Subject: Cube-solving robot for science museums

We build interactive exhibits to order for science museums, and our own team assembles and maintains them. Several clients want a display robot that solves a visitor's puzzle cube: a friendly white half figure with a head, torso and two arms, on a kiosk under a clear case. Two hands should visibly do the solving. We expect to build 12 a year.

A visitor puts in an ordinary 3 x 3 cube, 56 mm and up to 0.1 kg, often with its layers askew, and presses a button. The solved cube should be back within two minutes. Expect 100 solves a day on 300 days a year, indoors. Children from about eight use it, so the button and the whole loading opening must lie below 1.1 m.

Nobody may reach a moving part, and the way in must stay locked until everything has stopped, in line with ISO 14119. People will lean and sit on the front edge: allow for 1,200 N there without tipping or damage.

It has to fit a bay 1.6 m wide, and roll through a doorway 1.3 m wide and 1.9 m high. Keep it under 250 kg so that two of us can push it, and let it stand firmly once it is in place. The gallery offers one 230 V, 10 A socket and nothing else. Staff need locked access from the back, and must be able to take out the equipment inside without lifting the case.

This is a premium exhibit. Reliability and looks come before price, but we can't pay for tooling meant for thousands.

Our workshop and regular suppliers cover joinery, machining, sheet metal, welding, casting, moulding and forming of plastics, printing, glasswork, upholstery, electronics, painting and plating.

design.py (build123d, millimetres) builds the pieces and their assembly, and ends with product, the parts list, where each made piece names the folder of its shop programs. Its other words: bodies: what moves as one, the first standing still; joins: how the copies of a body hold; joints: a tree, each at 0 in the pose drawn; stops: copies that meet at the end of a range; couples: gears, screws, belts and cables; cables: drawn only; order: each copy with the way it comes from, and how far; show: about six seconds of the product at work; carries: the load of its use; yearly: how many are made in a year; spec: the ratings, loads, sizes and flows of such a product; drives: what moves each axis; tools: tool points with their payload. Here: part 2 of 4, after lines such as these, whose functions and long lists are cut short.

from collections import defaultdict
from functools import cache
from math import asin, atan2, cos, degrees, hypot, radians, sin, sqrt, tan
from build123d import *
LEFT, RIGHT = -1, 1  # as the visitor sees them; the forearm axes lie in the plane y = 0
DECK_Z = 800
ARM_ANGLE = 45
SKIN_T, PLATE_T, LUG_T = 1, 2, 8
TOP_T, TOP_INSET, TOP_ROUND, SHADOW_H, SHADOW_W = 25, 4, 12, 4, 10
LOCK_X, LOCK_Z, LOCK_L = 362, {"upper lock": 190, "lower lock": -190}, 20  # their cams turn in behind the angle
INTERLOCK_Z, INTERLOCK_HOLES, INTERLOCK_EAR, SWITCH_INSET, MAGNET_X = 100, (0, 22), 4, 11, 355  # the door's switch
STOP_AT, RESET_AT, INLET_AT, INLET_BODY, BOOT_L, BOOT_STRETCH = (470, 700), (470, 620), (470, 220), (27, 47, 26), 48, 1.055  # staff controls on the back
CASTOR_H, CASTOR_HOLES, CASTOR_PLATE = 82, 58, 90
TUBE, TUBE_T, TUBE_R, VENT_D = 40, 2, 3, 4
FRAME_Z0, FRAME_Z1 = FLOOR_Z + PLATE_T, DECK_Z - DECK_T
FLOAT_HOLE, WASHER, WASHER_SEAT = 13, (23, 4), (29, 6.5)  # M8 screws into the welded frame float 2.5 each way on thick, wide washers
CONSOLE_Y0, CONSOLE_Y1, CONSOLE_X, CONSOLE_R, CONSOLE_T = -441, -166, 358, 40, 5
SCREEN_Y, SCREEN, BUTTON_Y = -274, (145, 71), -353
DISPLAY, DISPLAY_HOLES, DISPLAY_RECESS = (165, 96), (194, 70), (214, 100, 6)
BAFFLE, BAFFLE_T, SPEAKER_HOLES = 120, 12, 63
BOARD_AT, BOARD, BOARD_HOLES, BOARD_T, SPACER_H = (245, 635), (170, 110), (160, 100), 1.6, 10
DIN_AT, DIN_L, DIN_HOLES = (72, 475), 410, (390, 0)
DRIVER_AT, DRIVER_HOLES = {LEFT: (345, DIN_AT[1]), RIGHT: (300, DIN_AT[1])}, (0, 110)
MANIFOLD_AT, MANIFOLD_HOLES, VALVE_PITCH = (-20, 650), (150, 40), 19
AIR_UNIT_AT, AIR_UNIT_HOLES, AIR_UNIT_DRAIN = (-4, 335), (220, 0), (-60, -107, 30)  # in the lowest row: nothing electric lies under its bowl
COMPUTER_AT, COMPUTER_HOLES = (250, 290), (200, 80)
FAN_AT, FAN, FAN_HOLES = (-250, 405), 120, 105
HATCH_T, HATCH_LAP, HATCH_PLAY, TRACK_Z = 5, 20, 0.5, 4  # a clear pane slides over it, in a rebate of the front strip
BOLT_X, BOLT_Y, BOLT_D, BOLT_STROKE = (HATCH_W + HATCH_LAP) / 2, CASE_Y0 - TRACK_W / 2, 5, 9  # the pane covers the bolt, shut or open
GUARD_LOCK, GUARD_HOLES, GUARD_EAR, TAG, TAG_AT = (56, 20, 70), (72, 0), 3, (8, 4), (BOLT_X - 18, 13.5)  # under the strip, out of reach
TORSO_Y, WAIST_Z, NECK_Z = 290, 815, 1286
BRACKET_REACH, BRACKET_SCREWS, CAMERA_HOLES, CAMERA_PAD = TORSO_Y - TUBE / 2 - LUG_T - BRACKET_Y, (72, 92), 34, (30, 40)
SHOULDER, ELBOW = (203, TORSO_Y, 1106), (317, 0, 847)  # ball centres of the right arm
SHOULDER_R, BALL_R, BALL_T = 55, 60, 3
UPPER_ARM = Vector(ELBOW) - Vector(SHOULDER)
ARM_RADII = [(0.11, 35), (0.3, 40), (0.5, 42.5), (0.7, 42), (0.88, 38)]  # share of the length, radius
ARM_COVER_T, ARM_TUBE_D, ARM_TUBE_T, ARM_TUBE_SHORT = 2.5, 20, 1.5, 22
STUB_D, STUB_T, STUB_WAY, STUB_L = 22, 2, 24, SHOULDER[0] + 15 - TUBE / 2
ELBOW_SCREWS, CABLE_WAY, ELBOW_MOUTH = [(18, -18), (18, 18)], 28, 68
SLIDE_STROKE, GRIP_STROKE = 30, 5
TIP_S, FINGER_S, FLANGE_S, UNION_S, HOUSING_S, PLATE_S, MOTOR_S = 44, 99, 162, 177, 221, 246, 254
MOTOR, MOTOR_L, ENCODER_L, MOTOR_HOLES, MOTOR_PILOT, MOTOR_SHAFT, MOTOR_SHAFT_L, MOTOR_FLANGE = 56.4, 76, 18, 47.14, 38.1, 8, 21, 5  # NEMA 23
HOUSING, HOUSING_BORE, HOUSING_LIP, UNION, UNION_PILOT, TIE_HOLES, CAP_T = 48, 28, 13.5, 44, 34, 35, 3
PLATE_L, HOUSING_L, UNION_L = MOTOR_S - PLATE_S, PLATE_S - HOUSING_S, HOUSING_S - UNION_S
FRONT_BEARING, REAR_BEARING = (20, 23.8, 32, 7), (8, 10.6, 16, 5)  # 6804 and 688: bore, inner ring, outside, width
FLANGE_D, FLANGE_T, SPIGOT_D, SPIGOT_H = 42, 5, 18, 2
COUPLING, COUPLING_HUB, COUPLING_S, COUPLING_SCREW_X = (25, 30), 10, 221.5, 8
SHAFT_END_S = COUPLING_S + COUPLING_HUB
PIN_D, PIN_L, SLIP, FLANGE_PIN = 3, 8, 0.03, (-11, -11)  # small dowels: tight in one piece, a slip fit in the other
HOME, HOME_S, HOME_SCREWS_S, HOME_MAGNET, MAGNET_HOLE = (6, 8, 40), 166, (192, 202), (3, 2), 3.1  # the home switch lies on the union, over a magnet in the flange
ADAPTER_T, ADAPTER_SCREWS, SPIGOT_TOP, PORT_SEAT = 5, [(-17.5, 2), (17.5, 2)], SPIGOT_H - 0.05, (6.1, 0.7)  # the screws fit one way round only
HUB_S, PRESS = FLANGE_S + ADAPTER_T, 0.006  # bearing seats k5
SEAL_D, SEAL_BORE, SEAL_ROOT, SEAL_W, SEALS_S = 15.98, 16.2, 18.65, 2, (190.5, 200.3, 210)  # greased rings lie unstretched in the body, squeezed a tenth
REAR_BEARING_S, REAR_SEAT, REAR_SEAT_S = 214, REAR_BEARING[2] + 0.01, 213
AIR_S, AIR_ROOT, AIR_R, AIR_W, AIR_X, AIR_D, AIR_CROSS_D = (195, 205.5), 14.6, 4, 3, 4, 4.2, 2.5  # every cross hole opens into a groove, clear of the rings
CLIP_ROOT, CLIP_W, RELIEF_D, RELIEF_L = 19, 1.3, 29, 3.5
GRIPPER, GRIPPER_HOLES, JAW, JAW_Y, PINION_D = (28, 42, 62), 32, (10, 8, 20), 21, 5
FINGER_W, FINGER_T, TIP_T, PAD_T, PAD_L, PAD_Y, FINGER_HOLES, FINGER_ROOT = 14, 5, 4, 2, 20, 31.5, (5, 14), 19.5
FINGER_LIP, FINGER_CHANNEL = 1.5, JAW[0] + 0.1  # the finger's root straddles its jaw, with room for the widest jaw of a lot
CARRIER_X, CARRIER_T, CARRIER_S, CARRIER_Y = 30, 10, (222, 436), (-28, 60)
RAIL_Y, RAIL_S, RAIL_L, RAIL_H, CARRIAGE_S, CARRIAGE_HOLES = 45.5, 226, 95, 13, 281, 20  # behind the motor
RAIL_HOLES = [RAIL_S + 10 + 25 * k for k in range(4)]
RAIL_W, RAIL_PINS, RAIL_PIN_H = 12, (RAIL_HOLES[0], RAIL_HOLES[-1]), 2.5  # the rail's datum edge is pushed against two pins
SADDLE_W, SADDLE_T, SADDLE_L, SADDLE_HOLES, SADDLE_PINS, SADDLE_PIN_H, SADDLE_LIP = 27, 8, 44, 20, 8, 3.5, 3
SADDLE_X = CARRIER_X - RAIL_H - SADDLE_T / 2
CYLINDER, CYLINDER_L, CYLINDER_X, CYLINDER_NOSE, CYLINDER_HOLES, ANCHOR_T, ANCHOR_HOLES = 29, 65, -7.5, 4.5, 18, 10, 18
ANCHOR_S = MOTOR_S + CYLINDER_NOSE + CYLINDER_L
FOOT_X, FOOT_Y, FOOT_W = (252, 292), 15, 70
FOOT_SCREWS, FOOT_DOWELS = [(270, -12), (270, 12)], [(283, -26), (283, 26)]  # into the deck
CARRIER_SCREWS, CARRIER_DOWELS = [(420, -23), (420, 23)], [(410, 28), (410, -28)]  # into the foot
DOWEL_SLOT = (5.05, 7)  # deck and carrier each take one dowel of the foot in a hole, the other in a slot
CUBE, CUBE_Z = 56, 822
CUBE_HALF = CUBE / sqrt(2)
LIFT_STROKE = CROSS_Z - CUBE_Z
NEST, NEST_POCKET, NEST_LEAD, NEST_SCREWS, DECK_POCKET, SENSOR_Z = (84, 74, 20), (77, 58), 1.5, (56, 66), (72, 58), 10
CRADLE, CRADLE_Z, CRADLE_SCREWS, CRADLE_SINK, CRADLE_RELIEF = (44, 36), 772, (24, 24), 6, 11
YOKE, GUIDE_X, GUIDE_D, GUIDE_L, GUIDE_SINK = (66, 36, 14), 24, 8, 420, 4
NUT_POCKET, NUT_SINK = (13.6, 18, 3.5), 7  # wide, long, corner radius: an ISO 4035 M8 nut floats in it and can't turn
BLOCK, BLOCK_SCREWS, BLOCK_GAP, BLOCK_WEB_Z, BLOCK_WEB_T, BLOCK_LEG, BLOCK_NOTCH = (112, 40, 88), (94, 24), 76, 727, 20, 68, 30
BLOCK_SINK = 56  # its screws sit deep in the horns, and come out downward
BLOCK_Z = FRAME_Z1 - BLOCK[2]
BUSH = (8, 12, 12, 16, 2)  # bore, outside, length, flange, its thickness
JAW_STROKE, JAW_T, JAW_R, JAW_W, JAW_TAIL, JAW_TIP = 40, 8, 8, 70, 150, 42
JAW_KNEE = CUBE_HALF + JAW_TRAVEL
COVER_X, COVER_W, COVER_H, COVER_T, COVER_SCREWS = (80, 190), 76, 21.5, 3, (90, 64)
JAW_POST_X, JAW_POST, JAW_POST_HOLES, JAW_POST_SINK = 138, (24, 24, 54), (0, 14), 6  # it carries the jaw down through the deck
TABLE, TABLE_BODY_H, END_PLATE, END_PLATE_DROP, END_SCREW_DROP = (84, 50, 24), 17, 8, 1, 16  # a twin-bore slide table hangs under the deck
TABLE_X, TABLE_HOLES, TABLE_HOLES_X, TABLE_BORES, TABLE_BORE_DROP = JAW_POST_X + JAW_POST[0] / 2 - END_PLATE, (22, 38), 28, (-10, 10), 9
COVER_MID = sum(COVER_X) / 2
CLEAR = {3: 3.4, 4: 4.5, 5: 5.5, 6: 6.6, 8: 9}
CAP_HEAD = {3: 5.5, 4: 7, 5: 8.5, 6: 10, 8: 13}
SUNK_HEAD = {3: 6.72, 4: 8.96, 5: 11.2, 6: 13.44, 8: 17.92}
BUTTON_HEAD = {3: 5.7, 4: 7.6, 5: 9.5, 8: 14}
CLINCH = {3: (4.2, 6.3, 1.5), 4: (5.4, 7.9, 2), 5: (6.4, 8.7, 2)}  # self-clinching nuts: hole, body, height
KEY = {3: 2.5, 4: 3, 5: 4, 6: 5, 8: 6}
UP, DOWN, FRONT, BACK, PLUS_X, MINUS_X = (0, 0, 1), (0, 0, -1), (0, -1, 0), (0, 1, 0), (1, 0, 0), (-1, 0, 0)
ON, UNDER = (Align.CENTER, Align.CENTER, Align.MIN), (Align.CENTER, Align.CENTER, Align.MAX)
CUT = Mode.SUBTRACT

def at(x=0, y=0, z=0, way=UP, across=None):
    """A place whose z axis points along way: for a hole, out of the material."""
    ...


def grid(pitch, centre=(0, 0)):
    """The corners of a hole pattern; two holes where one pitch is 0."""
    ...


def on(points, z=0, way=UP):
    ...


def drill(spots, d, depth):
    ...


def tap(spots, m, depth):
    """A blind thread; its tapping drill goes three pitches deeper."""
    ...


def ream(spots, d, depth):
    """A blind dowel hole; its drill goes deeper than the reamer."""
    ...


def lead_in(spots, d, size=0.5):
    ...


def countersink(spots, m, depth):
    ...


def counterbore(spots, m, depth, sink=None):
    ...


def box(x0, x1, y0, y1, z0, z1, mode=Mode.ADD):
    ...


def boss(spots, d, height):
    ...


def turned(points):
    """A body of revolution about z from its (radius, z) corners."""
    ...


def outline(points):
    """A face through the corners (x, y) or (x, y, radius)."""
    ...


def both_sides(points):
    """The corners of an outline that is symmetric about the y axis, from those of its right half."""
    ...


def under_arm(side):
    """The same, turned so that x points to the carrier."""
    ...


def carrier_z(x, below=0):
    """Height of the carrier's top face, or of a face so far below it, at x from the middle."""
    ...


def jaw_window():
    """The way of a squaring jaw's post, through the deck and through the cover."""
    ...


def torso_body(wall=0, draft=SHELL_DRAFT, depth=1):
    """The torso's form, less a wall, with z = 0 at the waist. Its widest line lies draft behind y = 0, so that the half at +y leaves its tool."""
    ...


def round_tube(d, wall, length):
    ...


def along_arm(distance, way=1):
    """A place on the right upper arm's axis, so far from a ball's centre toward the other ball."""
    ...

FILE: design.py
@cache
def make_right_shoulder():
    stub_end = TUBE / 2 + STUB_L - SHOULDER[0]
    with BuildPart() as room:
        Sphere(SHOULDER_R - BALL_T)
        drill([at(BALL_R, 0, 0, PLUS_X)], STUB_D + 9, BALL_R + 14)
        drill([along_arm(BALL_R + 5)], ARM_TUBE_D + 9, BALL_R + 5)
        box(0, BALL_R, -BALL_T / 2, BALL_T / 2, -BALL_R, BALL_R, CUT)  # a rib from the stub's boss to the shell
    with BuildPart() as shoulder:
        Sphere(SHOULDER_R)
        box(-100, -27, -100, 100, -100, 100, CUT)
        add(room.part, mode=CUT)
        add(Pos(-SHOULDER[0], 0, WAIST_Z - SHOULDER[2]) * torso_body(-0.8, 0, 0.955), mode=CUT)
        drill([at(stub_end, 0, 0, PLUS_X)], STUB_D + 0.4, 40)
        lead_in([at(-14, 0, 0, MINUS_X)], STUB_D + 0.4, 1)
        drill([along_arm(BALL_R + 5)], ARM_TUBE_D + 0.4, BALL_R + 5 - ARM_TUBE_SHORT)
    return shoulder.part


def make_left_shoulder():
    with BuildPart() as shoulder:
        add(make_right_shoulder())
        mirror(about=Plane.YZ, mode=Mode.REPLACE)
    return shoulder.part


@cache
def make_right_elbow():
    deck, heel = DECK_Z - ELBOW[2], FOOT_X[1] + 1

    def notch(slack):
        """The carrier and its foot, seen from the front."""
        return Plane.XZ * outline([(x - ELBOW[0], z - ELBOW[2]) for x, z in ((heel, DECK_Z - 1), (heel, carrier_z(heel, -slack)), (240, carrier_z(240, -slack)), (240, DECK_Z - 1))])

    with BuildPart() as room:
        Sphere(BALL_R - BALL_T)
        boss([at(z=-BALL_R)], ELBOW_MOUTH, BALL_R)
        drill([along_arm(BALL_R + 5, -1)], ARM_TUBE_D + 9, BALL_R + 9 - ARM_TUBE_SHORT)
        drill(on(ELBOW_SCREWS, BALL_R), 12, 2 * BALL_R)
    with BuildPart() as elbow:
        Sphere(BALL_R)
        add(room.part, mode=CUT)
        box(-100, 100, -100, 100, -100, deck, mode=CUT)
        extrude(Pos(0, CARRIER_Y[0] - 1, 0) * notch(1), amount=100, dir=BACK, mode=CUT)
        extrude(Pos(0, -11, 0) * notch(14), amount=22, dir=BACK, mode=CUT)  # motor and encoder cables
        inside = elbow.faces().filter_by(GeomType.SPHERE).sort_by(SortBy.AREA)[-2]
        chamfer(inside.edges().filter_by(GeomType.CIRCLE).filter_by_position(Axis.X, -BALL_R, heel - ELBOW[0] - 5).filter_by_position(Axis.Z, 0, BALL_R), 1)
        outside = elbow.faces().sort_by(SortBy.AREA)[-1]
        chamfer(outside.edges().filter_by(Plane.XZ).filter_by_position(Axis.Y, CARRIER_Y[0] - 2, CARRIER_Y[0]), 1)
        drill([along_arm(BALL_R + 5, -1)], ARM_TUBE_D + 0.4, BALL_R + 5 - ARM_TUBE_SHORT)
        drill(on(ELBOW_SCREWS, deck, DOWN), 5, 12)  # M4 heat-set inserts
    return elbow.part


def make_left_elbow():
    with BuildPart() as elbow:
        add(make_right_elbow())
        mirror(about=Plane.YZ, mode=Mode.REPLACE)
    return elbow.part


def make_arm_cover():
    """A barrel along z from the shoulder's centre, between both balls, with two webs that centre it on the tube."""
    length = UPPER_ARM.length
    with BuildPart() as cover:
        with BuildSketch(Plane.XZ):
            with BuildLine():
                outer = Spline(*[(r, share * length) for share, r in ARM_RADII])
                inner = Spline(*[(r - ARM_COVER_T, share * length) for share, r in ARM_RADII])
                Line(outer @ 0, inner @ 0)
                Line(outer @ 1, inner @ 1)
            make_face()
        revolve(axis=Axis.Z)
        bore = ARM_TUBE_D / 2 + 0.2
        for share, r in ARM_RADII[1::2]:  # conical, so that they print without support
            z, rim = share * length, r - ARM_COVER_T / 2
            add(turned([(rim, z - 2), (rim, z + 6), (rim - 4, z + 6), (bore + 2, z + 35), (bore, z + 35), (bore, z + 32)]))
    return cover.part


# ---------------------------------------------------------------- Forearms

def foot_slope(s, y):
    """A place on the right arm foot's slope, s back along the forearm."""
    p = (under_arm(RIGHT) * Pos(CARRIER_X + CARRIER_T, 0, -s)).position
    return at(p.X - FOOT_X[0], y, p.Z - DECK_Z, (sin(radians(ARM_ANGLE)), 0, cos(radians(ARM_ANGLE))))


def make_arm_foot():
    """The wedge that sets the forearm's slope; its upright face lies on x = 0."""
    inner, outer = FOOT_X
    with BuildPart() as foot:
        with BuildSketch(Plane.XZ):
            Polygon((0, 0), (outer - inner, 0), (outer - inner, carrier_z(outer, CARRIER_T) - DECK_Z), (2, carrier_z(inner + 2, CARRIER_T) - DECK_Z), (0, carrier_z(inner + 2, CARRIER_T) - DECK_Z), align=None)
        extrude(amount=FOOT_W / 2, both=True)
        tap([foot_slope(s, y) for s, y in CARRIER_SCREWS], 6, 14)
        ream([foot_slope(s, y) for s, y in CARRIER_DOWELS], 5, 8)
        tap(on([(x - inner, y) for x, y in FOOT_SCREWS], 0, DOWN), 6, 12)
        ream(on([(x - inner, y) for x, y in FOOT_DOWELS], 0, DOWN), 5, 8)
    return foot.part


def carrier_plate(datum):
    """Its top face lies on z = 0; x runs up the forearm from its lower end. The rail's pins stand before it (-1) or behind it (1)."""
    low = CARRIER_S[1]
    length = low - CARRIER_S[0]
    with BuildPart() as carrier:
        box(0, length, *CARRIER_Y, -CARRIER_T, 0)
        chamfer(carrier.edges().filter_by(Axis.Y).group_by(Axis.X)[-1].sort_by(Axis.Z)[0], 5)
        counterbore(on([(low - s, FOOT_Y + y) for s, y in CARRIER_SCREWS]), 6, CARRIER_T, 6)
        hole, slot = [(low - s, FOOT_Y + y) for s, y in CARRIER_DOWELS]
        drill(on([hole]), 5 + SLIP, CARRIER_T)
        with BuildSketch():
            with Locations(slot):
                SlotOverall(*DOWEL_SLOT[::-1], rotation=90)
        extrude(amount=-CARRIER_T, mode=CUT)
        drill(on([(low - s, RAIL_Y) for s in RAIL_HOLES]), 3, CARRIER_T)
        ream(on([(low - s, RAIL_Y + datum * (RAIL_W + PIN_D) / 2) for s in RAIL_PINS]), PIN_D, PIN_L - RAIL_PIN_H)
        countersink(on(grid((0, ANCHOR_HOLES), (low - ANCHOR_S - ANCHOR_T / 2, RAIL_Y)), -CARRIER_T, DOWN), 4, CARRIER_T)
    return carrier.part


def make_left_carrier():
    return carrier_plate(-1)


def make_right_carrier():
    with BuildPart() as carrier:
        add(carrier_plate(1))
        mirror(about=Plane.XZ, mode=Mode.REPLACE)
    return carrier.part


def make_anchor():
    """Holds the slide cylinder by its rear face, which lies on z = 0."""
    with BuildPart() as anchor:
        box(CYLINDER_X - CYLINDER / 2, CARRIER_X, -CYLINDER / 2, CYLINDER / 2, -ANCHOR_T, 0)
        chamfer(anchor.edges().filter_by(Axis.Z).group_by(Axis.X)[0], 2)
        counterbore(on(grid(CYLINDER_HOLES, (CYLINDER_X, 0)), -ANCHOR_T, DOWN), 4, ANCHOR_T)
        tap([at(CARRIER_X, y, -ANCHOR_T / 2, PLUS_X) for _, y in grid((0, ANCHOR_HOLES))], 4, 11)
    return anchor.part


def make_saddle():
    """Lies on the carriage, with its lip on the datum edge; the motor plate is dowelled and screwed to its end at z = 0."""
    with BuildPart() as saddle:
        Box(SADDLE_T, SADDLE_W + 2, SADDLE_L, align=UNDER)
        box(-SADDLE_T / 2, SADDLE_T / 2 + SADDLE_LIP, -SADDLE_W / 2 - SADDLE_LIP, -SADDLE_W / 2, -SADDLE_L, 0)
        ream(on(grid((0, SADDLE_PINS))), PIN_D, PIN_L - SADDLE_PIN_H)
        counterbore([at(-SADDLE_T / 2, y, z, MINUS_X) for y, z in grid(CARRIAGE_HOLES, (0, MOTOR_S - CARRIAGE_S))], 3, SADDLE_T, 3)
        tap(on(grid((0, SADDLE_HOLES))), 4, 9)
    return saddle.part


@cache
def make_left_motor_plate():
    """The motor's face lies on z = 0; the ear behind takes the saddle and the piston rod."""
    half, ear, low = MOTOR / 2, CARRIER_Y[1], SADDLE_X + 7
    with BuildPart() as plate:
        extrude(outline([(-half, -half, 3), (half, -half, 3), (half, half, 3), (low, half, 3.5), (low, ear, 3), (-low, ear, 3), (-low, half, 3.5), (-half, half, 3)]), amount=PLATE_L)
        drill([at(z=PLATE_L)], MOTOR_PILOT + 0.05, PLATE_L)
        lead_in([at(z=PLATE_L), at(way=DOWN)], MOTOR_PILOT + 0.05, 0.3)
        drill(on(grid(MOTOR_HOLES), PLATE_L), 5, PLATE_L)
        countersink(on(grid(TIE_HOLES), 0, DOWN), 4, PLATE_L)
        drill(on(grid((0, SADDLE_HOLES), (SADDLE_X, RAIL_Y)), PLATE_L), CLEAR[4], PLATE_L)
        drill(on(grid((0, SADDLE_PINS), (SADDLE_X, RAIL_Y)), PLATE_L), PIN_D + SLIP, PLATE_L)
        drill(on([(CYLINDER_X, RAIL_Y)], PLATE_L), 5.2, PLATE_L)  # play, so that the rod finds its own line
    return plate.part


def make_right_motor_plate():
    with BuildPart() as plate:
        add(make_left_motor_plate())
        mirror(about=Plane.YZ, mode=Mode.REPLACE)
    return plate.part


def make_coupling_housing():
    with BuildPart() as housing:
        with BuildSketch():
            RectangleRounded(HOUSING, HOUSING, 2)
        extrude(amount=HOUSING_L)
        boss([at(way=DOWN)], MOTOR_PILOT, 3)
        boss([at(z=HOUSING_L)], UNION_PILOT - 0.05, 1.8)
        drill([at(z=-3, way=DOWN)], HOUSING_BORE, HOUSING_L + 3)
        drill([at(z=HOUSING_L + 2)], HOUSING_LIP, 2)  # its lip shuts the floating bearing in
        drill(on(grid(TIE_HOLES), HOUSING_L), CLEAR[4], HOUSING_L)
        drill([at(COUPLING_SCREW_X, -HOUSING / 2, PLATE_S - COUPLING_S - COUPLING_HUB / 2, FRONT)], 5, HOUSING / 2)  # for the coupling's key
    return housing.part


def union_grooves():
    """Middle z and width of the body's grooves: three for the O-rings, and two under the air ports."""
    return [(UNION_S - s, SEAL_W) for s in SEALS_S] + [(UNION_S - s, AIR_W) for s in AIR_S]


def make_union_body():
    """Bearing housing and stator of the rotary air union; its front face lies on z = 0. It serves both arms, so both sides take the home switch."""
    bore, width = FRONT_BEARING[2:]
    with BuildPart() as body:
        with BuildSketch():
            RectangleRounded(UNION, UNION, 2)
        extrude(amount=-UNION_L)
        drill([at()], REAR_SEAT, UNION_L)
        drill([at()], SEAL_BORE, REAR_SEAT_S - UNION_S)
        drill([at()], RELIEF_D, width + RELIEF_L)
        drill([at()], bore, width)
        for z, wide in union_grooves():
            drill([at(z=z + wide / 2)], SEAL_ROOT, wide)
        lead_in([at()], bore, 0.4)
        lead_in([at(z=-width - RELIEF_L)], SEAL_BORE)
        drill([at(z=-UNION_L, way=DOWN)], UNION_PILOT, 2)
        lead_in([at(z=2 - UNION_L, way=DOWN)], REAR_SEAT, 0.3)
        tap(on(grid(TIE_HOLES)), 3, 7)
        tap(on(grid(TIE_HOLES), -UNION_L, DOWN), 4, 9)
        tap([at(way * UNION / 2, 0, UNION_S - s, (way, 0, 0)) for way in (-1, 1) for s in HOME_SCREWS_S], 3, 7)
        ports = [at(0, UNION / 2, UNION_S - s, BACK) for s in AIR_S]
        tap(ports, 5, 6)
        drill(ports, AIR_CROSS_D, UNION / 2)
    return body.part


def make_bearing_cap():
    with BuildPart() as cap:
        with BuildSketch():
            RectangleRounded(UNION, UNION, 2)
            Circle(RELIEF_D / 2, mode=CUT)
        extrude(amount=CAP_T)
        countersink(on(grid(TIE_HOLES), CAP_T), 3, CAP_T)
    return cap.part


def shaft_profile():
    """The wrist shaft before its grooves, from the motor's end to the gripper's: (radius, z), with z = 0 at the flange's face."""
    z = lambda s: HUB_S - s
    tail, shoulder, seal, flange = MOTOR_SHAFT / 2 - 0.01, REAR_BEARING[1] / 2 - 0.1, SEAL_D / 2, FLANGE_D / 2
    seat, rear, rear_end = (FRONT_BEARING[0] + PRESS) / 2, (REAR_BEARING[0] + PRESS) / 2, REAR_BEARING_S + REAR_BEARING[3]
    return [(tail - 0.5, z(SHAFT_END_S)), (tail, z(SHAFT_END_S - 0.5)), (tail, z(rear_end + 1)), (rear, z(rear_end)), (rear, z(REAR_BEARING_S)), (shoulder, z(REAR_BEARING_S)), (shoulder, z(REAR_BEARING_S - 0.5)),
            (seal - 1, z(REAR_BEARING_S - 0.5)), (seal, z(REAR_BEARING_S - 2.5)),  # a cone leads the O-rings on
            (seal, z(UNION_S + 10)), (seat - 0.3, z(UNION_S + 10)), (seat, z(UNION_S + 9.7)), (seat, z(UNION_S)),
            (11.5, z(UNION_S)), (11.5, -FLANGE_T), (flange - 0.5, -FLANGE_T), (flange, 0.5 - FLANGE_T), (flange, -0.5), (flange - 0.5, 0), *spigot_profile()]


def spigot_profile():
    """It stops short of its recess's floor, so that the flanges seat and the port seals are squeezed by a quarter."""
    r = SPIGOT_D / 2 - 0.02
    return [(r, 0), (r, SPIGOT_TOP - 0.4), (r - 0.4, SPIGOT_TOP)]


def clip_z():
    """The rear wall of the circlip's groove."""
    return HUB_S - UNION_S - FRONT_BEARING[3] - CLIP_W


def magnet_seat():
    """The floor of the home magnet's hole in the flange's rim, a quarter turn from the switch."""
    return at(0, FLANGE_D / 2 - HOME_MAGNET[1] - 0.1, -FLANGE_T / 2, BACK)


def make_wrist_shaft():
    profile = shaft_profile()
    with BuildPart() as shaft:
        add(turned([(0, profile[0][1]), *profile, (0, profile[-1][1])]))
        add(turned([(CLIP_ROOT / 2, clip_z()), (11, clip_z()), (11, clip_z() + CLIP_W), (CLIP_ROOT / 2, clip_z() + CLIP_W)]), mode=CUT)
        for way, s in zip((-1, 1), AIR_S):  # two air ways, each from a shallow round groove to a seal under the adapter
            with Locations((0, 0, HUB_S - s)):
                Torus(AIR_ROOT / 2 + AIR_R, AIR_R, mode=CUT)
            drill([at(way * AIR_X, 0, SPIGOT_TOP)], AIR_D, SPIGOT_TOP + s - HUB_S + 1.5)
            drill([at(way * AIR_X, 0, SPIGOT_TOP)], *PORT_SEAT)
            drill([at(way * 10, 0, HUB_S - s, (way, 0, 0))], AIR_CROSS_D, 10 - AIR_X)
        drill(on(ADAPTER_SCREWS), 3, FLANGE_T)
        drill(on([FLANGE_PIN]), PIN_D, FLANGE_T)
        drill([magnet_seat() * Pos(0, 0, 3)], MAGNET_HOLE, 3)
        with Locations(magnet_seat()):  # the drill's point
            Cone(0, MAGNET_HOLE / 2, 0.3 * MAGNET_HOLE, align=UNDER, mode=CUT)
    return shaft.part


def make_gripper_adapter():
    """Stays on the gripper, so that a hand comes off by two screws from the front. The gripper stands on z = 0."""
    ports, rear = on(grid((2 * AIR_X, 0)), SPIGOT_TOP), at(z=-ADAPTER_T, way=DOWN)
    with BuildPart() as adapter:
        add(turned([(0, -ADAPTER_T), (FLANGE_D / 2, -ADAPTER_T), (FLANGE_D / 2, 0), *spigot_profile(), (0, SPIGOT_TOP)]))
        drill([rear], SPIGOT_D, SPIGOT_H)
        lead_in([rear], SPIGOT_D, 0.3)
        drill(ports, AIR_D, ADAPTER_T)
        drill(ports, *PORT_SEAT)
        countersink(on(grid((0, GRIPPER_HOLES)), -ADAPTER_T, DOWN), 4, ADAPTER_T)
        drill(on(ADAPTER_SCREWS), CLEAR[3], ADAPTER_T)
        drill(on([FLANGE_PIN]), PIN_D + SLIP, ADAPTER_T)
    return adapter.part


def finger_outline():
    """(y, z), with z = 0 at the finger's root."""
    inner, tip = PAD_Y + PAD_T, FINGER_S - TIP_S - PAD_T
    knee = FINGER_ROOT - 1
    return outline([(JAW_Y - FINGER_LIP, 0), (JAW_Y + FINGER_T, 0), (JAW_Y + FINGER_T, knee, 3.2), (inner + TIP_T, knee + inner + TIP_T - JAW_Y - FINGER_T, 6),
                    (inner + TIP_T, tip - TIP_T / 2), (inner, tip - TIP_T / 2), (inner, FINGER_ROOT + inner - JAW_Y, 3.2), (JAW_Y - FINGER_LIP, FINGER_ROOT - FINGER_LIP, 2)])


def make_finger():
    with BuildPart() as finger:
        with BuildSketch(Plane.YZ):
            add(finger_outline())
            with Locations((PAD_Y + PAD_T + TIP_T / 2, FINGER_S - TIP_S - PAD_T - TIP_T / 2)):
                Circle(TIP_T / 2)
        extrude(amount=FINGER_W / 2, both=True)
        box(-FINGER_CHANNEL / 2, FINGER_CHANNEL / 2, JAW_Y - FINGER_LIP, JAW_Y, 0, FINGER_ROOT, CUT)
        drill([at(0, JAW_Y + FINGER_T, z, BACK) for z in FINGER_HOLES], CLEAR[3], FINGER_T)
    return finger.part


def make_finger_pad():
    """A strip folded round the fingertip, whose centre is the origin."""
    outer = TIP_T / 2 + PAD_T
    with BuildPart() as pad:
        with BuildSketch(Plane.YZ):
            for r, mode in ((outer, Mode.ADD), (TIP_T / 2, CUT)):
                Circle(r, mode=mode)
                Rectangle(2 * r, PAD_L - outer, align=(Align.CENTER, Align.MAX), mode=mode)
        extrude(amount=FINGER_W / 2, both=True)
    return pad.part


# ---------------------------------------------------------------- Nest, lift and squaring jaws

def make_nest():
    with BuildPart() as nest:
        with BuildSketch():
            RectangleRounded(*NEST[:2], 2)
            RectangleRounded(*NEST_POCKET, 3.5, mode=CUT)
        extrude(amount=NEST[2])
        chamfer(nest.faces().sort_by(Axis.Z)[-1].inner_wires()[0].edges(), NEST_LEAD)
        tap(on(grid(NEST_SCREWS), 0, DOWN), 3, 8)
        drill([at(0, NEST[1] / 2, SENSOR_Z, BACK)], 5, (NEST[1] - NEST_POCKET[1]) / 2)
    return nest.part


def cradle_outline():
    vee, half = CUBE_Z - CUBE_HALF - CRADLE_Z, CRADLE[0] / 2
    rim = vee + half - 2
    return outline([(-half, 0), (half, 0), (half, rim), (half - 2, rim), (0, vee), (2 - half, rim), (-half, rim)])


def make_cradle():
    with BuildPart() as cradle:
        with BuildSketch(Plane.XZ):
            add(cradle_outline())
            with Locations((0, CUBE_Z - CUBE_HALF - CRADLE_Z)):
                Circle(CRADLE_RELIEF / 2, mode=CUT)
        extrude(amount=CRADLE[1] / 2, both=True)
        tap(on(grid(CRADLE_SCREWS), 0, DOWN), 4, 10)
        drill([at(way=DOWN)], CLEAR[8], 2)  # room for the piston rod's end, whose thread sets the cube's height
    return cradle.part


def make_yoke():
    """Two nuts clamp it on the piston rod, which has play in it. They are tightened with the lift down, so that the rod finds its own line."""
    with BuildPart() as yoke:
        with BuildSketch():
            RectangleRounded(*YOKE[:2], 4)
        extrude(amount=YOKE[2])
        with BuildSketch(Plane.XY.offset(YOKE[2])):
            RectangleRounded(*NUT_POCKET)
        extrude(amount=-NUT_SINK, mode=CUT)
        drill([at(z=YOKE[2])], CLEAR[8], YOKE[2])
        drill(on(grid((2 * GUIDE_X, 0)), 0, DOWN), GUIDE_D, GUIDE_SINK)
        counterbore(on(grid((2 * GUIDE_X, 0)), YOKE[2]), 4, YOKE[2])
        counterbore(on(grid(CRADLE_SCREWS), 0, DOWN), 4, YOKE[2], CRADLE_SINK)  # sunk, so that a spanner swings on the rod's lock nut
    return yoke.part


def make_lift_block():
    """An H: its horns are screwed to the deck from below, its web takes the cylinder's nose, its legs the bushes."""
    half, web, top = BLOCK[0] / 2, BLOCK_WEB_Z - BLOCK_Z, BLOCK_WEB_Z + BLOCK_WEB_T - BLOCK_Z
    leg = BLOCK_LEG / 2
    with BuildPart() as block:
        with BuildSketch(Plane.XZ):
            add(outline(both_sides([(BLOCK_NOTCH / 2, web), (BLOCK_NOTCH / 2, 0), (leg, 0), (leg, web), (half, web), (half, BLOCK[2]), (BLOCK_GAP / 2, BLOCK[2]), (BLOCK_GAP / 2, top)])))
        extrude(amount=BLOCK[1] / 2, both=True)
        drill([at(z=top)], 22, BLOCK_WEB_T)  # M22 x 1.5
        drill([at(0, -BLOCK[1] / 2, (web + top) / 2, FRONT)], 5, BLOCK[1] / 2)  # a set screw locks the cylinder with its ports to the back
        drill(on(grid((2 * GUIDE_X, 0)), top), BUSH[1], top)
        counterbore(on(grid(BLOCK_SCREWS), web, DOWN), 5, BLOCK[2] - web, BLOCK_SINK)
    return block.part


def make_squaring_jaw():
    """Its slope lies on an upper face of the cube when it is closed. The knee's underside is the origin, and the cube lies at -x."""
    tail, tip = JAW_TAIL - JAW_KNEE, JAW_TIP - JAW_KNEE
    lean = JAW_T / sqrt(2)
    with BuildPart() as jaw:
        with BuildSketch(Plane.XZ):
            add(outline([(0, 0, JAW_R + JAW_T), (tail, 0), (tail, JAW_T), (2 * lean - JAW_T, JAW_T, JAW_R), (tip + lean, lean - tip), (tip, -tip)]))
        extrude(amount=JAW_W / 2, both=True)
        drill(on(grid(JAW_POST_HOLES, (JAW_POST_X - JAW_KNEE, 0)), JAW_T), CLEAR[4], JAW_T)
    return jaw.part


def post_screws():
    """In the inner face of a jaw's post, level with the threads of the slide table's end plate."""
    return [at(-JAW_POST[0] / 2, y, FRAME_Z1 - END_SCREW_DROP - CUBE_Z, MINUS_X) for _, y in grid(JAW_POST_HOLES)]


def make_jaw_post():
    """The jaw lies on z = 0; the step below sits on the slide table's end plate."""
    length, wide, high = JAW_POST
    with BuildPart() as post:
        Box(*JAW_POST, align=UNDER)
        box(length / 2 - END_PLATE, length / 2, -wide / 2, wide / 2, -high, FRAME_Z1 - END_PLATE_DROP - CUBE_Z, CUT)
        counterbore(post_screws(), 4, length, JAW_POST_SINK)
        tap(on(grid(JAW_POST_HOLES)), 4, 10)
    return post.part


def make_jaw_cover():
    length = COVER_X[1] - COVER_X[0]
    with BuildPart() as cover:
        with BuildSketch():
            RectangleRounded(length, COVER_W, 2)
        extrude(amount=COVER_H)
        with BuildSketch():
            RectangleRounded(length - 2 * COVER_T, TABLE[1] + 2, 5.5)
        extrude(amount=COVER_H - COVER_T, mode=CUT)
        with BuildSketch():
            with Locations((-COVER_MID, 0)):
                add(jaw_window())
        extrude(amount=COVER_H, mode=CUT)
        tap(on(grid(COVER_SCREWS), 0, DOWN), 3, 8)
    return cover.part


def make_io_board():
    with BuildPart() as board:
        Box(*BOARD, BOARD_T, align=ON)
        drill(on(grid(BOARD_HOLES), BOARD_T), 3.2, BOARD_T)
    return board.part


# ---------------------------------------------------------------- Bought parts, drawn simply to their sizes

def hexagon(across, z0, z1, mode=Mode.ADD):
    with BuildSketch(Plane.XY.offset(z0)) as sketch:
        RegularPolygon(across / 2, 6, major_radius=False)
    extrude(sketch.sketch, amount=z1 - z0, mode=mode)


def shank(m, length):
    return [(0, -length), (m / 2 - 0.12 * m, -length), (m / 2, 0.12 * m - length)]


@cache
def make_cap_screw(m, length):
    with BuildPart() as screw:
        add(turned([*shank(m, length), (m / 2, 0), (CAP_HEAD[m] / 2, 0), (CAP_HEAD[m] / 2, 0.9 * m), (CAP_HEAD[m] / 2 - 0.1 * m, m), (0, m)]))
        hexagon(KEY[m], 0.45 * m, m, CUT)
    return screw.part

@cache
def make_countersunk_screw(m, length):
    with BuildPart() as screw:
        add(turned([*shank(m, length), (m / 2, (m - SUNK_HEAD[m]) / 2), (SUNK_HEAD[m] / 2, 0), (0, 0)]))
        hexagon(KEY[m] * 0.8, -0.44 * m, 0, CUT)
    return screw.part


@cache
def make_button_screw(m, length):
    r = BUTTON_HEAD[m] / 2
    with BuildPart() as screw:
        add(turned([*shank(m, length), (m / 2, 0), (r, 0), (r, 0.08 * m), (0.8 * r, 0.35 * m), (0.45 * r, 0.55 * m), (0, 0.55 * m)]))
        hexagon(KEY[m] * 0.8, 0.15 * m, 0.55 * m, CUT)
    return screw.part


@cache
def make_tapping_screw(d, length):
    with BuildPart() as screw:
        add(turned([(0, -length), (0.1 * d, -length), (d / 2, 0.8 * d - length), (d / 2, 0), (0.95 * d, 0), (0.95 * d, 0.48 * d), (0.62 * d, 0.83 * d), (0, 0.83 * d)]))
        box(-d / 2, d / 2, -0.4, 0.4, 0.4 * d, d, CUT)
        box(-0.4, 0.4, -d / 2, d / 2, 0.4 * d, d, CUT)
    return screw.part


@cache
def make_set_screw(m, length):
    with BuildPart() as screw:
        add(turned([*shank(m, length), (m / 2, 0), (0, 0)]))
        hexagon(m / 2, -0.65 * m, 0, CUT)
    return screw.part


def make_stud():
    return turned([(0, 0), (2, 0), (2, 9.5), (1.5, 10), (0, 10)])


@cache
def make_nut(m, across, high):
    with BuildPart() as nut:
        hexagon(across, 0, high)
        drill([at(z=high)], m, high)
    return nut.part


def make_dowel(d, length):
    r, end = d / 2, d / 10
    return turned([(0, 0), (r - end, 0), (r, end), (r, length - end), (r - end, length), (0, length)])


def make_disc(d, high):
    with BuildPart() as disc:
        Cylinder(d / 2, high, align=ON)
    return disc.part


def make_large_washer():
    return round_tube(WASHER[0], (WASHER[0] - 8.4) / 2, WASHER[1])


def make_clinch_nut(m):
    hole, body, high = CLINCH[m]
    return turned([(m / 2, -0.9), (hole / 2, -0.9), (hole / 2, 0), (body / 2, 0), (body / 2, high), (m / 2, high)])


def make_heat_insert():
    return turned([(2, -8), (2.5, -8), (2.5, 0), (2, 0)])


def make_spacer():
    return round_tube(6, 1.4, SPACER_H)


def make_standoff():
    with BuildPart() as standoff:
        hexagon(5.5, 0, SPACER_H)
        Cylinder(1.5, 6, align=UNDER)
        drill([at(z=SPACER_H)], 3, 6)
    return standoff.part


def make_grommet(hole, bore, t):
    r, flange = hole / 2, hole / 2 + (3 if hole > 20 else 2)
    return turned([(bore / 2, -t - 2), (flange, -t - 2), (flange, -t), (r, -t), (r, 0), (flange, 0), (flange, 2), (bore / 2, 2)])


def make_cable_bush(hole, length):
    r = hole / 2
    return turned([(r - 1.5, -length), (r - 0.5, -length), (r, 0.5 - length), (r, 0), (r + 2, 0), (r + 2, 2), (r - 1.5, 2)])


def make_ring_terminal():
    with BuildPart() as terminal:
        Cylinder(4, 0.8, align=ON)
        box(0, 10, -2, 2, 0, 0.8)
        boss([at(8, 0, 2.5, PLUS_X)], 5, 10)
        drill([at(z=0.8)], 4.3, 0.8)
    return terminal.part


def make_o_ring(bore, cord):
    with BuildPart() as ring:
        Torus((bore + cord) / 2, cord / 2)
    return ring.part


def make_inner_ring(bearing):
    return round_tube(bearing[1], (bearing[1] - bearing[0]) / 2, bearing[3])


def make_outer_ring(bearing):
    _, inner, outside, width = bearing
    land, bore = outside / 2 - 1.4, inner / 2 + 0.1
    return turned([(land, 0), (outside / 2, 0), (outside / 2, width), (land, width), (land, width - 0.3), (bore, width - 0.3), (bore, 0.3), (land, 0.3)])


def make_circlip():
    with BuildPart() as clip:
        with BuildSketch():
            with Locations((0, 0.5)):
                Circle(11.6)
            with Locations((-3.8, -11), (3.8, -11)):
                Circle(2.3)
                Circle(1, mode=CUT)
            Circle(CLIP_ROOT / 2, mode=CUT)
            Rectangle(3.6, 15, align=(Align.CENTER, Align.MAX), mode=CUT)
        extrude(amount=1.2)
    return clip.part


def make_bush():
    bore, outside, length, flange, t = BUSH
    return turned([(bore / 2 + 0.015, t - length), (outside / 2 - 0.4, t - length), (outside / 2, t - length + 0.4), (outside / 2, 0), (flange / 2, 0), (flange / 2, t), (bore / 2 + 0.015, t)])


def make_guide_rod():
    r = GUIDE_D / 2 - 0.005
    with BuildPart() as rod:
        add(turned([(0, -GUIDE_L), (r - 0.5, -GUIDE_L), (r, 0.5 - GUIDE_L), (r, -0.5), (r - 0.5, 0), (0, 0)]))
        drill([at()], 4, 10)
    return rod.part


def motor_block(z0, z1):
    """A length of the motor, with room for the screw heads in its corners."""
    with BuildPart() as block:
        box(-MOTOR / 2, MOTOR / 2, -MOTOR / 2, MOTOR / 2, z0, z1)
        with Locations((0, 0, (z0 + z1) / 2)), PolarLocations(MOTOR_HOLES / sqrt(2), 4, 45):
            Cylinder(4.8, z1 - z0, mode=CUT)
            Box(20, 9.6, z1 - z0, align=(Align.MIN, Align.CENTER, Align.CENTER), mode=CUT)
    return block.part


def make_motor():
    with BuildPart() as motor:
        Box(MOTOR, MOTOR, MOTOR_FLANGE, align=UNDER)
        chamfer(motor.edges().filter_by(Axis.Z), 3)
        add(motor_block(-MOTOR_L, -MOTOR_FLANGE))
        boss([at()], MOTOR_PILOT, 1.6)
        drill(on(grid(MOTOR_HOLES)), 5.1, MOTOR_FLANGE)
        drill([at(z=1.6)], MOTOR_SHAFT + 0.2, MOTOR_L + 1.6)
        drill([at(z=-12)], 34.4, MOTOR_L - 24)
    return motor.part


def make_motor_encoder():
    with BuildPart() as cap:
        add(motor_block(-MOTOR_L - ENCODER_L, -MOTOR_L))
        boss([at(20, y, -MOTOR_L - ENCODER_L, DOWN) for y in (-5, 5)], 8, 3)  # cable glands
    return cap.part


def make_motor_rotor():
    with BuildPart() as rotor:
        add(turned([(0, 1 - MOTOR_L), (4, 1 - MOTOR_L), (4, 12.2 - MOTOR_L), (17, 12.2 - MOTOR_L), (17, -12.2), (4, -12.2), (4, MOTOR_SHAFT_L - 0.5), (3.5, MOTOR_SHAFT_L), (0, MOTOR_SHAFT_L)]))
        box(-4, 4, 3.5, 5, MOTOR_SHAFT_L - 15, MOTOR_SHAFT_L, CUT)
    return rotor.part


def make_coupling():
    """A jaw coupling: two slit hubs, each with its clamp screw, and a spider between them whose bore clears the motor's shaft."""
    d, length = COUPLING
    with BuildPart() as coupling:
        Cylinder(d / 2, length, align=UNDER)
        drill([at()], MOTOR_SHAFT, length)
        drill([at(z=-COUPLING_HUB)], MOTOR_SHAFT + 1.5, length - 2 * COUPLING_HUB)
        with Locations((0, 0, -length / 2)), PolarLocations(d / 2, 6):
            Box(1, 4, length - 2 * COUPLING_HUB, mode=CUT)
        for top in (0, COUPLING_HUB - length):
            box(0, d, -0.5, 0.5, top - COUPLING_HUB, top, CUT)
            drill([at(COUPLING_SCREW_X, -d / 2, top - COUPLING_HUB / 2, FRONT)], 5.6, 8)
    return coupling.part


def make_home_switch():
    """Lies on x = 0 and rises toward -x; its sensing end is at z = 0."""
    high, wide, length = HOME
    with BuildPart() as switch:
        box(-high, 0, -wide / 2, wide / 2, -length, 0)
        drill([at(-high, 0, HOME_S - s, MINUS_X) for s in HOME_SCREWS_S], 3.2, high)
    return switch.part


def make_gripper():
    thick, wide, length = GRIPPER
    with BuildPart() as body:
        Box(thick, wide, length, align=ON)
        chamfer(body.edges().filter_by(Axis.Z), 1)
        box(-5.1, 5.1, -wide, wide, length - 10, length, CUT)  # guide of the jaws
        box(-7.1, 7.1, -wide, wide, length - 10, length - 7, CUT)
        for way in (-1, 1):
            box(-1.6, 1.6, way * (wide / 2 - 2), way * wide, 10, length - 16, CUT)  # switch groove
            drill([at(x, way * wide / 2, length - 18, (0, way, 0)) for x in (-9.5, 9.5)], 4, 6)
        drill([at(z=length - 10)], 3.1, 6)
        drill([at(way=DOWN)], SPIGOT_D, SPIGOT_H)
        drill(on(grid((2 * AIR_X, 0)), SPIGOT_H, DOWN), 3, 6)
        drill(on(grid((0, GRIPPER_HOLES)), 0, DOWN), 4, 8)
    return body.part


def make_gripper_jaw():
    """The jaw at +y, open, with its rack."""
    wide, thick, length = JAW
    top = GRIPPER[2]
    with BuildPart() as jaw:
        box(-wide / 2, wide / 2, 8, JAW_Y, top - 9.9, top)
        box(-7, 7, 8, JAW_Y, top - 9.9, top - 7.1)
        box(PINION_D / 2 + 0.1, wide / 2, -2, 8, top - 9.9, top - 4)
        box(-5.1, -PINION_D / 2, 7, 13, top - 10, top - 3.9, CUT)  # room for the other rack
        box(-wide / 2, wide / 2, JAW_Y - thick, JAW_Y, top, top + length)
        drill([at(0, JAW_Y, FLANGE_S - FINGER_S + z, BACK) for z in FINGER_HOLES], 3, thick)
    return jaw.part


def make_gripper_pinion():
    top = GRIPPER[2]
    return turned([(0, top - 16), (1.5, top - 16), (1.5, top - 9.9), (PINION_D / 2, top - 9.9), (PINION_D / 2, top - 4), (0, top - 4)])


def rail_bar(length, play):
    """The 12 mm rail's section along z, standing on x = 0 and rising toward -x."""
    w, n = RAIL_W / 2 + play, RAIL_W / 2 - 1 + play
    with BuildPart() as bar:
        extrude(outline([(-y, x) for x, y in both_sides([(w, -play), (w, 3.6), (n, 4.6), (n, 5.4), (w, 6.4), (w, 8 + play)])]), amount=length / 2, both=True)
    return bar.part


def make_rail():
    with BuildPart() as rail:
        add(rail_bar(RAIL_L, 0))
        holes = [at(-8, 0, RAIL_S + RAIL_L / 2 - s, MINUS_X) for s in RAIL_HOLES]
        drill(holes, 3.5, 8)
        drill(holes, 6, 4.5)
    return rail.part


def make_carriage():
    with BuildPart() as carriage:
        box(-RAIL_H, -3, -SADDLE_W / 2, SADDLE_W / 2, -16.2, 16.2)
        box(0.4 - RAIL_H, -3, -13, 13, -22.7, 22.7)
        add(rail_bar(50, 0.1), mode=CUT)
        drill([at(-RAIL_H, y, z, MINUS_X) for y, z in grid(CARRIAGE_HOLES)], 3, 3.5)
    return carriage.part


SLIDE_PORTS, SLIDE_SWITCHES = (6, CYLINDER_L - 6), (17, 47)


def make_slide_cylinder():
    with BuildPart() as body:
        with BuildSketch():
            RectangleRounded(CYLINDER, CYLINDER, 3)
            with Locations(*grid((CYLINDER - 3, 0))):  # switch grooves
                Circle(2, mode=CUT)
        extrude(amount=CYLINDER_L)
        drill(on(grid(CYLINDER_HOLES), 0, DOWN), 4, 8)
        drill([at(z=CYLINDER_L)], 8.2, 14)
        drill([at(z=CYLINDER_L - 12)], 16, CYLINDER_L - 24)
        drill([at(0, CYLINDER / 2, z, BACK) for z in SLIDE_PORTS], 5, 4.5)
    return body.part


def make_slide_rod():
    top, piston = CYLINDER_L + CYLINDER_NOSE, CYLINDER_L - 12 - SLIDE_STROKE
    with BuildPart() as rod:
        add(turned([(0, 12), (7.9, 12), (7.9, piston), (4, piston), (4, top), (0, top)]))
        drill([at(z=top)], 4, 10)
    return rod.part


def make_groove_switch():
    with BuildPart() as switch:
        Cylinder(2, 20)
    return switch.part


LIFT_END, BARREL_R = -LIFT_STROKE - 60, 10.65
LIFT_PORTS, LIFT_SWITCHES = (-8, LIFT_END + 8), (-30, LIFT_END + 30)  # each switch lies over the piston's middle at one end of the stroke


def make_lift_cylinder():
    """ISO 6432, 20 mm bore; the shoulder behind its nose lies on z = 0."""
    end = LIFT_END
    with BuildPart() as body:
        add(turned([(0, end), (13.5, end), (13.5, end + 16), (BARREL_R, end + 16), (BARREL_R, -16), (13.5, -16), (13.5, 0), (11, 0), (11, 19), (10, 20),
                    (4.1, 20), (4.1, -16), (10, -16), (10, end + 16), (0, end + 16)]))
        drill([at(0, 13.5, z, BACK) for z in LIFT_PORTS], 9.73, 6)
        for z in LIFT_PORTS:
            box(-14, 14, 12.5, 14, z - 8, z + 8, CUT)
    return body.part


def make_lift_rod():
    with BuildPart() as rod:
        add(turned([(0, LIFT_END + 16), (9.9, LIFT_END + 16), (9.9, -16 - LIFT_STROKE), (4, -16 - LIFT_STROKE), (4, 43.2), (3.2, 44), (0, 44)]))
        for way in (-1, 1):  # spanner flats
            box(way * 3.5, way * 5, -4, 4, 19, 24, CUT)
    return rod.part


def make_band_switch():
    with BuildPart() as switch:
        box(-4, 4, 9, 18, -11, 11)
        Cylinder(BARREL_R, 30, mode=CUT)
    return switch.part


def make_switch_band():
    with BuildPart() as band:
        with BuildSketch():
            for t, mode in ((0.4, Mode.ADD), (0, CUT)):
                Circle(BARREL_R + t, mode=mode)
                Rectangle(8 + 2 * t, 18 + t, align=(Align.CENTER, Align.MIN), mode=mode)
        extrude(amount=4, both=True)
    return band.part


def make_flow_control(d=5, across=8):
    """An elbow for 4 mm tube with a meter-out needle; the tube leaves along +x."""
    with BuildPart() as elbow:
        hexagon(across, 0, 4)
        Cylinder(d / 2, 4, align=UNDER)
        boss([at(z=4)], 9.5, 11)
        boss([at(z=15)], 5, 4)
        boss([at(0, 0, 9.5, PLUS_X)], 9, 17)
        drill([at(17, 0, 9.5, PLUS_X)], 4.2, 17)
        drill([at(z=9.5)], 2.5, 14)
    return elbow.part


def make_push_fitting():
    with BuildPart() as fitting:
        hexagon(8, 0, 4)
        Cylinder(2.5, 4, align=UNDER)
        boss([at(z=4)], 8, 12)
        drill([at(z=16)], 4.2, 13)
        drill([at(z=16)], 2.5, 20)
    return fitting.part


Y_OUTLETS, Y_LENGTH = grid((9.4, 0)), 24


def make_y_connector():
    """Its stem plugs into a push-in port, whose mouth lies on z = 0."""
    with BuildPart() as fitting:
        Cylinder(2.1, 12, align=UNDER)
        with BuildSketch():
            SlotCenterToCenter(9.4, 9)
        extrude(amount=Y_LENGTH)
        drill(on(Y_OUTLETS, Y_LENGTH), 4.2, 13)
    return fitting.part


def table_bores(x, way=PLUS_X):
    return [at(x, y, -TABLE_BORE_DROP, way) for y in TABLE_BORES]


def table_threads():
    return [at(0, y, -END_SCREW_DROP, MINUS_X) for _, y in grid(JAW_POST_HOLES)]


def make_jaw_slide():
    """It hangs from z = 0; the face of its end plate lies on x = 0."""
    length, wide, _ = TABLE
    with BuildPart() as body:
        box(END_PLATE + 0.5, length, -wide / 2, wide / 2, -TABLE_BODY_H, 0)
        drill(table_bores(END_PLATE, MINUS_X), 4.1, 12)
        drill(table_bores(length - 12), 8, JAW_STROKE + 14)
        drill(table_bores(length), 5, 4.5)
        drill(on(grid(TABLE_HOLES, (TABLE_HOLES_X, 0))), 4, 7)
    return body.part


def make_jaw_table():
    """End plate, table and both pistons; the ball guide between table and body is left out."""
    length, wide, high = TABLE
    with BuildPart() as table:
        box(0, END_PLATE, 1 - wide / 2, wide / 2 - 1, -high, -END_PLATE_DROP)
        box(0, length, 1 - wide / 2, wide / 2 - 1, -high, -TABLE_BODY_H - 0.1)
        boss(table_bores(END_PLATE), 4, length - END_PLATE - 12)
        boss(table_bores(length - 12, MINUS_X), 7.9, 14)
        drill(table_threads(), 4, 7)
    return table.part


def make_cube_sensor():
    return turned([(0, -7), (2.5, -7), (2.5, 0), (4, 0), (4, 3), (2.5, 3), (2.5, 20), (0, 20)])


def cube_layers(layers):
    pitch = CUBE / 3
    with BuildPart() as cube:
        with Locations(*[(0, 0, k * pitch) for k in layers]):
            Box(CUBE - 2, CUBE - 2, pitch - (0.1 if len(layers) == 1 else 0))
            with GridLocations(pitch + 0.2, pitch + 0.2, 3, 3):
                Box(pitch - 0.4, pitch - 0.4, pitch - 0.6)
    return cube.part


def make_cube():
    with BuildPart() as cube:
        add(cube_layers((0, 1)))
        boss([at(z=-CUBE / 6, way=DOWN)], 8, 12)
    return cube.part


def make_cube_layer():
    with BuildPart() as layer:
        add(cube_layers((-1,)))
        drill([at(z=-CUBE / 6)], 8.2, 12.1)
    return layer.part


def make_camera():
    with BuildPart() as camera:
        with BuildSketch():
            RectangleRounded(44, 44, 3)
        extrude(amount=-36)
        drill([at()], 25.4, 17.5)  # C-mount, 1 inch x 32
        drill(on(grid(CAMERA_HOLES)), 3, 6)
    return camera.part


def make_lens():
    return turned([(12.7, -4), (12.7, 0), (14.5, 0), (14.5, 12), (15, 12), (15, 28), (14.5, 28), (14.5, 36), (11, 36), (10, 33), (10, 28), (9, 28), (9, -4)])


def make_lens_glass():
    return turned([(0, 28), (10, 28), (10, 33), (5, 34), (0, 34.3)])


def make_lock_washer():
    return round_tube(7.6, 1.75, 0.9)


def panel_part(head, high, depth):
    """A 22 mm lamp or button: its head seats on z = 0."""
    return turned([(0, -depth), (9, -depth), (9, -18), (11, -18), (11, 0), (head / 2, 0), (head / 2, high - 1), (head / 2 - 1.5, high), (0, high)])


def make_eye_lamp():
    return panel_part(26, 3, 30)


def make_push_button():
    with BuildPart() as button:
        add(panel_part(25, 2.2, 37))
        add(turned([(8.5, 1.4), (9.7, 1.4), (9.7, 3), (8.5, 3)]), mode=CUT)
    return button.part


def make_stop_button():
    return turned([(0, -47), (10.5, -47), (10.5, -14), (11, -14), (11, 0), (14.75, 0), (14.75, 11), (9, 11), (9, 20), (20, 20), (20, 32), (14, 39), (0, 39)])


def make_inlet():
    with BuildPart() as inlet:
        box(-15.5, 15.5, -25.75, 25.75, 0, 3)
        box(-25, 25, -6, 6, 0, 3)
        Box(*INLET_BODY, align=UNDER)
        box(-12, 12, -21, -5, -14, 3, CUT)
        box(-7, 7, 9, 20, 3, 6)
        countersink(on(grid((40, 0)), 3), 3, 3)
    return inlet.part


def make_inlet_boot():
    """Soft, and stretched over the inlet's body; its mouth lies on z = 0."""
    wide, high, _ = INLET_BODY
    with BuildPart() as boot:
        Box(wide + 6, high + 6, BOOT_L, align=ON)
        Box(wide / BOOT_STRETCH, high / BOOT_STRETCH, BOOT_L - 4, align=ON, mode=CUT)
        drill([at(z=BOOT_L)], 13, 4)
    return boot.part


def make_display():
    """Its ears lie in the top's recess."""
    ears = TOP_T - DISPLAY_RECESS[2]
    with BuildPart() as display:
        with BuildSketch():
            RectangleRounded(*DISPLAY, 7)
        extrude(amount=TOP_T - 0.5)
        with Locations((0, 0, ears)):
            Box(DISPLAY_HOLES[0] + 14, DISPLAY_HOLES[1] + 14, 2, align=ON)
        drill(on(grid(DISPLAY_HOLES), ears + 2), 4.5, 2)
    return display.part


def make_display_glass():
    with BuildPart() as glass:
        box(-SCREEN[0] / 2, SCREEN[0] / 2, -SCREEN[1] / 2, SCREEN[1] / 2, TOP_T - 0.5, TOP_T + CONSOLE_T - 0.2)
    return glass.part


def make_speaker():
    """Its flange's front lies on z = 0 and the magnet points to +z."""
    with BuildPart() as speaker:
        with BuildSketch():
            RectangleRounded(78, 78, 8)
        extrude(amount=1.5)
        add(turned([(0, 0), (36, 0), (36, 6), (22, 20), (25, 20), (25, 34), (0, 34)]))
        add(turned([(0, 0), (34, 0), (10, 15), (0, 11)]), mode=CUT)
        drill(on(grid(SPEAKER_HOLES), 1.5), 4, 1.5)
    return speaker.part


def make_fan():
    with BuildPart() as fan:
        with BuildSketch():
            RectangleRounded(FAN, FAN, 6)
            Circle(57.8, mode=CUT)
        extrude(amount=25)
        box(-59, 59, -3, 3, 22, 25)
        box(-3, 3, -59, 59, 22, 25)
        boss([at(z=2)], 42, 23)
        with Locations((0, 0, 11)), PolarLocations(37, 7):
            Box(36, 26, 1.2, rotation=(32, 0, 0))
        drill(on(grid(FAN_HOLES), 25), 4.3, 25)
    return fan.part


def make_castor():
    """Its plate's top lies on z = 0; the pad is wound down beside the wheel."""
    with BuildPart() as castor:
        with BuildSketch():
            RectangleRounded(73, 73, 7)
        extrude(amount=-4)
        add(turned([(0, -4), (30, -4), (30, -16), (34, -24), (34, -52), (10, -52), (10, -66), (24, -68), (24, -CASTOR_H), (0, -CASTOR_H)]))
        box(0, 46, -17, 17, -24, -58)
        boss([at(50, -12, 27 - CASTOR_H, BACK)], 50, 24)
        drill(on(grid(CASTOR_HOLES)), 7, 4)
    return castor.part


def make_leaf(size, fixed):
    """A hinge's leaf on z = 0, at -x if it is the fixed one; the pin runs along y."""
    length, wide, t = size
    way, third = (-1 if fixed else 1), length / 6
    with BuildPart() as leaf:
        box(way * (t + 0.3), way * wide / 2, -length / 2, length / 2, 0, t)
        for y0, y1 in ((-length / 2, -third), (third, length / 2)) if fixed else ((0.1 - third, third - 0.1),):
            boss([at(0, y0, t, BACK)], 2 * t - 0.1, y1 - y0)
            box(0, way * wide / 2, y0, y1, 0.5, t)
        if fixed:
            boss([at(0, -third, t, BACK)], t, 2 * third)
        else:
            drill([at(0, third, t, BACK)], t + 0.1, 2 * third)
    return leaf.part


def make_lock_barrel():
    with BuildPart() as barrel:
        Cylinder(9.5, LOCK_L, align=UNDER)
        box(-10, 10, -8, 8, -LOCK_L, 0, Mode.INTERSECT)
        boss([at()], 23, 2.5)
        drill([at(z=2.5)], 13, LOCK_L + 2.5)
    return barrel.part


def make_lock_cam():
    near = -LOCK_L - 0.2
    with BuildPart() as cam:
        boss([at(z=near)], 12.9, 2.5 - near)
        box(-8, 35, -8, 8, near - 2, near)
        box(-3.5, 3.5, -1, 1, -8, 2.5, CUT)
    return cam.part


def make_interlock():
    with BuildPart() as block:
        box(-6, 6, -18, 18, 0, INTERLOCK_EAR)
        box(6, 24, -18, 18, 0, 13)
        drill(on(grid(INTERLOCK_HOLES), INTERLOCK_EAR), CLEAR[4], INTERLOCK_EAR)
    return block.part


def make_guard_lock():
    """Solenoid, bolt switch and tag reader in one housing. Its ears lie under the former, whose top is z = 0, and the bolt rises along z."""
    length, wide, high = GUARD_LOCK
    top = TOP_T - 0.5
    with BuildPart() as lock:
        box(-length / 2, length / 2, -wide / 2, wide / 2, top - high, top)
        with Locations((0, 0, -PLATE_T)):
            Box(GUARD_HOLES[0] + 12, wide, GUARD_EAR, align=UNDER)
        drill(on(grid(GUARD_HOLES), -PLATE_T), CLEAR[4], GUARD_EAR)
        drill([at(z=top)], BOLT_D + 0.1, top)
        drill([at()], 10, BOLT_STROKE + 20)
    return lock.part


def make_guard_bolt():
    r, tip = BOLT_D / 2, TOP_T + TRACK_Z + BOLT_STROKE - 1
    return turned([(0, -20), (4.95, -20), (4.95, 0), (r, 0), (r, tip - 0.5), (r - 0.5, tip), (0, tip)])


def make_driver():
    with BuildPart() as driver:
        Box(34, 118, 3, align=ON)
        Box(34, 100, 75, align=ON)
        for x in (-14, -10, -6):  # heat sink
            box(x - 1, x + 1, -50, 50, 20, 75, CUT)
        box(3, 13, -46, 46, 75, 85)  # plug-in terminals
        drill(on(grid(DRIVER_HOLES), 3), 4.5, 3)
    return driver.part


def make_din_rail():
    with BuildPart() as rail:
        with BuildSketch(Plane.YZ):
            Polygon(*both_sides([(13.5, 0), (13.5, 6.5), (17.5, 6.5), (17.5, 7.5), (12.5, 7.5), (12.5, 1)]), align=None)
        extrude(amount=DIN_L / 2, both=True)
        drill(on(grid(DIN_HOLES), 1), 4.5, 1)
    return rail.part


def make_din_unit(wide, high, deep):
    """A device clipped on the 35 mm top-hat rail, with terminals on both shoulders."""
    with BuildPart() as unit:
        box(-wide / 2, wide / 2, -high / 2, high / 2, 3, deep - 18)
        box(-wide / 2, wide / 2, -22, 22, 3, deep)
        box(-wide, wide, -16.5, 16.5, 0, 7.5, CUT)
        box(-wide, wide, -17.5, 17.5, 6.5, 7.5, CUT)
        drill(on([(9 * k - wide / 2 + 4.5, y) for k in range(int(wide // 9)) for y in (7 - high / 2, high / 2 - 7)], deep - 18), 5, 4)
    return unit.part


def valve_u(station):
    return (station - 2.5) * VALVE_PITCH


def make_manifold():
    with BuildPart() as manifold:
        Box(165, 55, 24, align=ON)
        for station in range(6):
            u = valve_u(station)
            box(u - 9, u + 9, -62, 27, 24, 51)
            boss([at(u, y, 51) for y in (-6, 14)], 11, 12)  # push-in outlets
            drill([at(u, y, 63) for y in (-6, 14)], 4.2, 12)
        boss([at(82.5, 0, 12, PLUS_X)], 14, 16)
        drill([at(98.5, 0, 12, PLUS_X)], 8.2, 14)
        boss([at(-82.5, 0, 12, MINUS_X)], 13, 22)  # silencer
        drill(on(grid(MANIFOLD_HOLES), 24), 4.5, 24)
    return manifold.part


def make_air_unit():
    """Dump valve, pressure switch, and filter regulator with its bowl and gauge, in a row on one bracket."""
    with BuildPart() as unit:
        Box(240, 40, 3, align=ON)
        for u in (-60, 0, 60):
            box(u - 26, u + 26, -22, 22, 3, 56)
        boss([at(-98, 0, 30, PLUS_X)], 15, 196)
        boss([at(-60, -22, 30, FRONT)], 38, 75)
        boss([at(*AIR_UNIT_DRAIN, BACK)], 10, 12)
        boss([at(-60, 22, 30, BACK)], 32, 38)
        boss([at(-60, 0, 56)], 40, 18)
        box(-15, 15, -15, 15, 56, 72)
        box(48, 72, 22, 62, 16, 44)
        drill([at(98, 0, 30, PLUS_X), at(-98, 0, 30, MINUS_X)], 8.2, 12)
        drill(on(grid(AIR_UNIT_HOLES), 3), 4.5, 3)
    return unit.part


def make_computer():
    with BuildPart() as computer:
        Box(216, 100, 2, align=ON)
        Box(180, 120, 48, align=ON)
        with Locations((0, 0, 48)), GridLocations(12, 0, 14, 1):
            Box(6, 120, 16, mode=CUT)
        drill(on(grid(COMPUTER_HOLES), 2), 4.5, 2)
    return computer.part
